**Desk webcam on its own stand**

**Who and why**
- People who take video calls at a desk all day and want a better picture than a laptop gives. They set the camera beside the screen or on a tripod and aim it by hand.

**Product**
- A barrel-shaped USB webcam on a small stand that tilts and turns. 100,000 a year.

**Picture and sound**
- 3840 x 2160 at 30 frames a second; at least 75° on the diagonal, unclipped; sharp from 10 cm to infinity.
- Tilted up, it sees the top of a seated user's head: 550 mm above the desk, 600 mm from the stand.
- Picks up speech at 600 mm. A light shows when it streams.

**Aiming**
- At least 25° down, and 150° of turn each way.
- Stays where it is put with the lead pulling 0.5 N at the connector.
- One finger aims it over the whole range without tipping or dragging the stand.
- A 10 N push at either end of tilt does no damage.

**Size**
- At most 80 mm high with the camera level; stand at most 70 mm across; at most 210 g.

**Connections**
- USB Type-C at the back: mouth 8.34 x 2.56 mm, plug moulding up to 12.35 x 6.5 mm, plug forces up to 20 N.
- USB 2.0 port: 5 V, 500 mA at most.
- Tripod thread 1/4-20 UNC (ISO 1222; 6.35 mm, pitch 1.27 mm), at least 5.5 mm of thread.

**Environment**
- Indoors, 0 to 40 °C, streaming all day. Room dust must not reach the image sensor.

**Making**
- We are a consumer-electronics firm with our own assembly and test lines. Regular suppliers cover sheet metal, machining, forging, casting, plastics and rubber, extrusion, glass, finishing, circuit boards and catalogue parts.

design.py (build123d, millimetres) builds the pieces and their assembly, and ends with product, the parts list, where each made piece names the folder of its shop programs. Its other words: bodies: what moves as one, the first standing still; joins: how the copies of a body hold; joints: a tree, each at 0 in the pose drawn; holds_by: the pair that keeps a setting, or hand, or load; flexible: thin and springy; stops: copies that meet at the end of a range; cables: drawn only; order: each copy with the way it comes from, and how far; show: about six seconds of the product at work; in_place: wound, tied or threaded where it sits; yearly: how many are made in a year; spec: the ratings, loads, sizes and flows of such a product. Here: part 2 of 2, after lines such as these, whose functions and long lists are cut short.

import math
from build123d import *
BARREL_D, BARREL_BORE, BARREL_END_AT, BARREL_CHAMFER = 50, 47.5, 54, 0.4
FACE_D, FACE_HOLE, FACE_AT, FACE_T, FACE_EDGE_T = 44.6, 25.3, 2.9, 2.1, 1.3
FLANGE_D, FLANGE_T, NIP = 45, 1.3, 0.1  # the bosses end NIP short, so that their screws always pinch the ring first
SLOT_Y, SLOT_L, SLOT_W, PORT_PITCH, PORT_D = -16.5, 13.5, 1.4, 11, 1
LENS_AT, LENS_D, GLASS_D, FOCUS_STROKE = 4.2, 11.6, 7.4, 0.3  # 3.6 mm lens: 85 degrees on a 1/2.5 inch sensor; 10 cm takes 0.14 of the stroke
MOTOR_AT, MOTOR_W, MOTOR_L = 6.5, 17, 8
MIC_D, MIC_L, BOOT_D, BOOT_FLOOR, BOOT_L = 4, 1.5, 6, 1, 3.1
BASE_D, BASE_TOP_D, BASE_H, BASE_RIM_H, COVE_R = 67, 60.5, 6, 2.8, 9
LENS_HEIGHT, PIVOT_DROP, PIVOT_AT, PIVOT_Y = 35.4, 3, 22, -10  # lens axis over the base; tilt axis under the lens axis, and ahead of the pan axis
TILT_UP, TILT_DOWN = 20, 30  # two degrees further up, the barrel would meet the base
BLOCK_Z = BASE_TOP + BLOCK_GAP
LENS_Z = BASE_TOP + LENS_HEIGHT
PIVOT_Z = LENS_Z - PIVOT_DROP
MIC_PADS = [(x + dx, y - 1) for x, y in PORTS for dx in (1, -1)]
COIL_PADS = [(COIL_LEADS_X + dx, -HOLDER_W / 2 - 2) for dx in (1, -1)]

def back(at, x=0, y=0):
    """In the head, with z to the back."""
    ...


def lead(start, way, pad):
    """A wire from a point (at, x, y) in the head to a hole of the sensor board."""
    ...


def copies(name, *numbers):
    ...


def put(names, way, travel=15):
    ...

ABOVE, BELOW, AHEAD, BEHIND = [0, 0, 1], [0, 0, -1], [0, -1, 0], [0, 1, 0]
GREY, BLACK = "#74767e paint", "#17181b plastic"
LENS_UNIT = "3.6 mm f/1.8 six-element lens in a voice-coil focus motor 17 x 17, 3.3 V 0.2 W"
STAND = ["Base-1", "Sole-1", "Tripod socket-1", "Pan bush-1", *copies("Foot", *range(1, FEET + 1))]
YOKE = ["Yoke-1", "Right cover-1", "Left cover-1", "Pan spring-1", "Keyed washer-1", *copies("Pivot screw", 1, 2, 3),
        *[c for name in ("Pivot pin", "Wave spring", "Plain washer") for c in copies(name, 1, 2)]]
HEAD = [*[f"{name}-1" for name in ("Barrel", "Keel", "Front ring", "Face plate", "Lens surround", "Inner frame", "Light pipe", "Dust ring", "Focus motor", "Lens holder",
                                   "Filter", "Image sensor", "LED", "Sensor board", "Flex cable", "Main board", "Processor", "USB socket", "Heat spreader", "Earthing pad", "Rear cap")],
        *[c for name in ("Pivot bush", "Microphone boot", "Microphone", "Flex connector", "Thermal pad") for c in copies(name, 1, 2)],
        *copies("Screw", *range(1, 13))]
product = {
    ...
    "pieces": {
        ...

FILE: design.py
        "Wave spring": {"bought": "crest-to-crest wave spring for bore 10 and shaft 7, free height 4, 15 N at 2", "material": "spring steel", "finish": "blackened steel", "flexible": True},
        "Pan spring": {"bought": "crest-to-crest wave spring for bore 15 and shaft 11, free height 4, 10 N at 2", "material": "spring steel", "finish": "blackened steel", "flexible": True},

        "Plain washer": {"bought": "shim washer 7 x 10 x 0.5", "material": "stainless steel 304", "finish": "stainless steel"},
        "Thermal pad": {"bought": "thermal gap pad 8 x 7 x 2, 3 W/mK, self-adhesive", "material": "silicone", "finish": "#7fa3c8 rubber", "grams": 0.3},
        "Earthing pad": {"bought": "conductive foam pad 3 x 3 x 3.1, self-adhesive", "material": "foam", "finish": "#55575c rubber", "grams": 0.02},  # grounds spreader and barrel
        "Focus motor": {"bought": LENS_UNIT, "finish": "steel", "grams": 4},
        "Lens": {"bought": LENS_UNIT, "finish": BLACK, "grams": 1.5},
        "Lens glass": {"bought": LENS_UNIT, "finish": "#2c2945 gloss plastic", "material": "glass", "grams": 0.3},  # the front one of six coated glasses
        "Filter": {"bought": "infrared-cut filter 9 x 9 x 0.3", "finish": "clear", "material": "glass", "grams": 0.1},
        "Image sensor": {"bought": "8 megapixel 1/2.5 inch CMOS image sensor, MIPI, 0.3 W", "finish": "#30355a plastic", "grams": 0.2},
        "LED": {"bought": "green LED 0603, 1.6 x 0.8 x 0.6, 2 V 5 mA", "finish": "white plastic", "grams": 0.002},
        "Processor": {"bought": "4K USB video processor chip, QFN-56, 1 W", "finish": BLACK, "grams": 0.2},
        "Microphone": {"bought": "electret microphone capsule 4 x 1.5 with leads, 2 V", "finish": "aluminium", "grams": 0.1},
        "USB socket": {"bought": "USB Type-C receptacle, upright, 16 pins, 5 V 3 A", "finish": "stainless steel", "grams": 0.6},
        "Flex connector": {"bought": "20-way 0.5 mm flat-flex connector with locking clip", "finish": "#d8cfb4 plastic", "grams": 0.3},
        "Flex cable": {"bought": "20-way 0.5 mm flat flex cable, 80 long, contacts on the same side", "finish": "white plastic", "material": "PET", "grams": 0.3, "flexible": True},  # copper conductors in PET film, which carry supply and return
    },
    "bodies": {"stand": STAND, "yoke": YOKE, "head": HEAD, "lens": ["Lens-1", "Lens glass-1"]},
    "joins": [
        *[[part, "Base-1", "press"] for part in STAND[2:]],  # socket and bush are knurled
        ["Sole-1", "Base-1", "glue"],
        ["Right cover-1", "Yoke-1", "glue"], ["Left cover-1", "Yoke-1", "glue"], ["Keel-1", "Barrel-1", "glue"],  # by adhesive film, which peels for service
        ["Pivot bush-1", "Barrel-1", "press"], ["Pivot bush-2", "Barrel-1", "press"],  # a light press; peg and arm do the holding
        ["Front ring-1", "Barrel-1", "press"], ["Rear cap-1", "Barrel-1", "snap"], ["Face plate-1", "Lens surround-1", "glue"],
        *[[f"Microphone boot-{n}", other, "press"] for n in (1, 2) for other in ("Lens surround-1", f"Microphone-{n}")],
        ["Dust ring-1", "Lens surround-1", "glue"], ["Filter-1", "Lens holder-1", "glue"], ["Focus motor-1", "Lens holder-1", "glue"],
        ["Image sensor-1", "Sensor board-1", "solder"], ["LED-1", "Sensor board-1", "solder"], ["Flex connector-1", "Sensor board-1", "solder"],
        ["Processor-1", "Main board-1", "solder"], ["USB socket-1", "Main board-1", "solder"], ["Flex connector-2", "Main board-1", "solder"],
        ["Flex cable-1", "Flex connector-1", "clamp"], ["Flex cable-1", "Flex connector-2", "clamp"],  # by each connector's locking clip
        *[[pad, "Heat spreader-1", "glue"] for pad in copies("Thermal pad", 1, 2)], ["Earthing pad-1", "Main board-1", "glue"],
    ],
    "joints": [
        {"name": "pan", "type": "hinge", "on": "stand", "moves": "yoke", "at": [0, 0, BLOCK_Z], "axis": ABOVE,  # all round: no lead passes through it
         "holds_by": ["Pan spring-1", "Base-1"]},  # and between the yoke and the bush's flange, both greased
        {"name": "tilt", "type": "hinge", "on": "yoke", "moves": "head", "at": [0, PIVOT_Y, PIVOT_Z], "axis": [1, 0, 0], "range": [-TILT_UP, TILT_DOWN],
         "holds_by": ["Plain washer-1", "Pivot bush-1"]},  # on both sides, and between each bush and its arm
        {"name": "focus", "type": "slide", "on": "head", "moves": "lens", "at": list(back(MOTOR_AT).position), "axis": AHEAD, "range": [0, FOCUS_STROKE],
         "holds_by": ["Lens-1", "Focus motor-1"]},  # the driver's set current against the unit's own springs
    ],
    "stops": [
        {"joint": "tilt", "at": -TILT_UP, "between": ["Keel-1", "Yoke-1"]},
        {"joint": "tilt", "at": TILT_DOWN, "between": ["Pivot pin-1", "Pivot bush-1"]},  # both sides share it
    ],
    "cables": [
        *[lead((FACE_AT + FLANGE_T + BOOT_FLOOR + MIC_L, x, SLOT_Y), BEHIND, (x, y)) for x, y in MIC_PADS],
        *[lead((MOTOR_AT + MOTOR_L - 0.5, x, -MOTOR_W / 2), BELOW, (x, y)) for x, y in COIL_PADS],
    ],
    "order": [
        put("Base-1", ABOVE), put("Tripod socket-1", BELOW), put("Pan bush-1", ABOVE), put("Yoke-1", ABOVE),
        *[put(part, BELOW) for part in ("Pan spring-1", "Keyed washer-1", "Pivot screw-3", "Sole-1", STAND[4:])],
        {"group": "spreader", "steps": [put("Heat spreader-1", AHEAD), put("Thermal pad-1", AHEAD), put("Thermal pad-2", BEHIND)]},
        {"group": "shell", "steps": [
            put("Barrel-1", ABOVE), {"put": ["Pivot bush-1"], "path": [[-8, 0, 0], [0, -30, 0]]}, {"put": ["Pivot bush-2"], "path": [[8, 0, 0], [0, -30, 0]]},
            {"put": ["@spreader"], "path": [[0, 0, 1], [0, 40, 0]]}, put("Screw-12", BELOW), put("Keel-1", BELOW)]},
        put("@shell", ABOVE, 40),
        *[step for n, side in ((1, 1), (2, -1)) for step in (
            {"group": f"pivot {n}", "steps": [put(f"{name}-{n}", [side, 0, 0]) for name in ("Pivot pin", "Wave spring", "Plain washer")]},
            {"put": [f"@pivot {n}"], "path": [[-10.5 * side, 0, 0], [0, -30, 0]]}, put(f"Pivot screw-{n}", [side, 0, 0]))],
        put("Right cover-1", [1, 0, 0]), put("Left cover-1", [-1, 0, 0]),
        {"group": "camera", "steps": [
            put("Sensor board-1", BEHIND), put(["Image sensor-1", "LED-1"], AHEAD), put("Flex connector-1", BEHIND), put("Lens holder-1", AHEAD),
            put(copies("Screw", 3, 4), BEHIND), put("Filter-1", AHEAD),
            put(["Focus motor-1", "Lens-1", "Lens glass-1"], AHEAD)]},  # with the sensor running, the unit is levelled on its glue and the lens screwed to infinity
        *[{"group": f"microphone {n}", "steps": [put(f"Microphone boot-{n}", BEHIND), put(f"Microphone-{n}", BEHIND)]} for n in (1, 2)],
        {"group": "front", "steps": [
            put("Lens surround-1", AHEAD), put("@microphone 1", BEHIND), put("@microphone 2", BEHIND), put(["Light pipe-1", "Dust ring-1"], BEHIND),
            put("Front ring-1", BEHIND), put("Inner frame-1", BEHIND), put(copies("Screw", 1, 2), BEHIND, 25), put("@camera", BEHIND, 30),
            put(copies("Screw", 5, 6, 7, 8), BEHIND), put("Face plate-1", AHEAD)]},
        put("@front", AHEAD, 30),
        {"group": "board", "steps": [put("Main board-1", AHEAD), put(["Processor-1", "Flex connector-2", "Earthing pad-1"], AHEAD), put("USB socket-1", BEHIND)]},
        {"group": "rear", "steps": [put("Rear cap-1", BEHIND), put("@board", AHEAD), put(copies("Screw", 9, 10, 11), AHEAD)]},
        {"put": ["Flex cable-1"], "in_place": "threaded"},  # plugged into the sensor board before the front goes in, and into the main board here
        put("@rear", BEHIND, 30),
    ],
    "show": [
        {"light": True, "seconds": 0.6}, {"move": {"tilt": -TILT_UP}, "seconds": 1}, {"move": {"pan": 45}, "seconds": 1.2},
        {"move": {"focus": FOCUS_STROKE}, "seconds": 0.4}, {"move": {"tilt": TILT_DOWN}, "seconds": 1.4}, {"move": {"pan": 0, "tilt": 0, "focus": 0}, "seconds": 1.4},
    ],
    "spec": {"size": [BASE_D, None, LENS_Z + BARREL_D / 2], "grams": 201, "volts": 5, "watts": 1.9, "mates": [["Tripod socket-1", "1/4-20"]]},
}
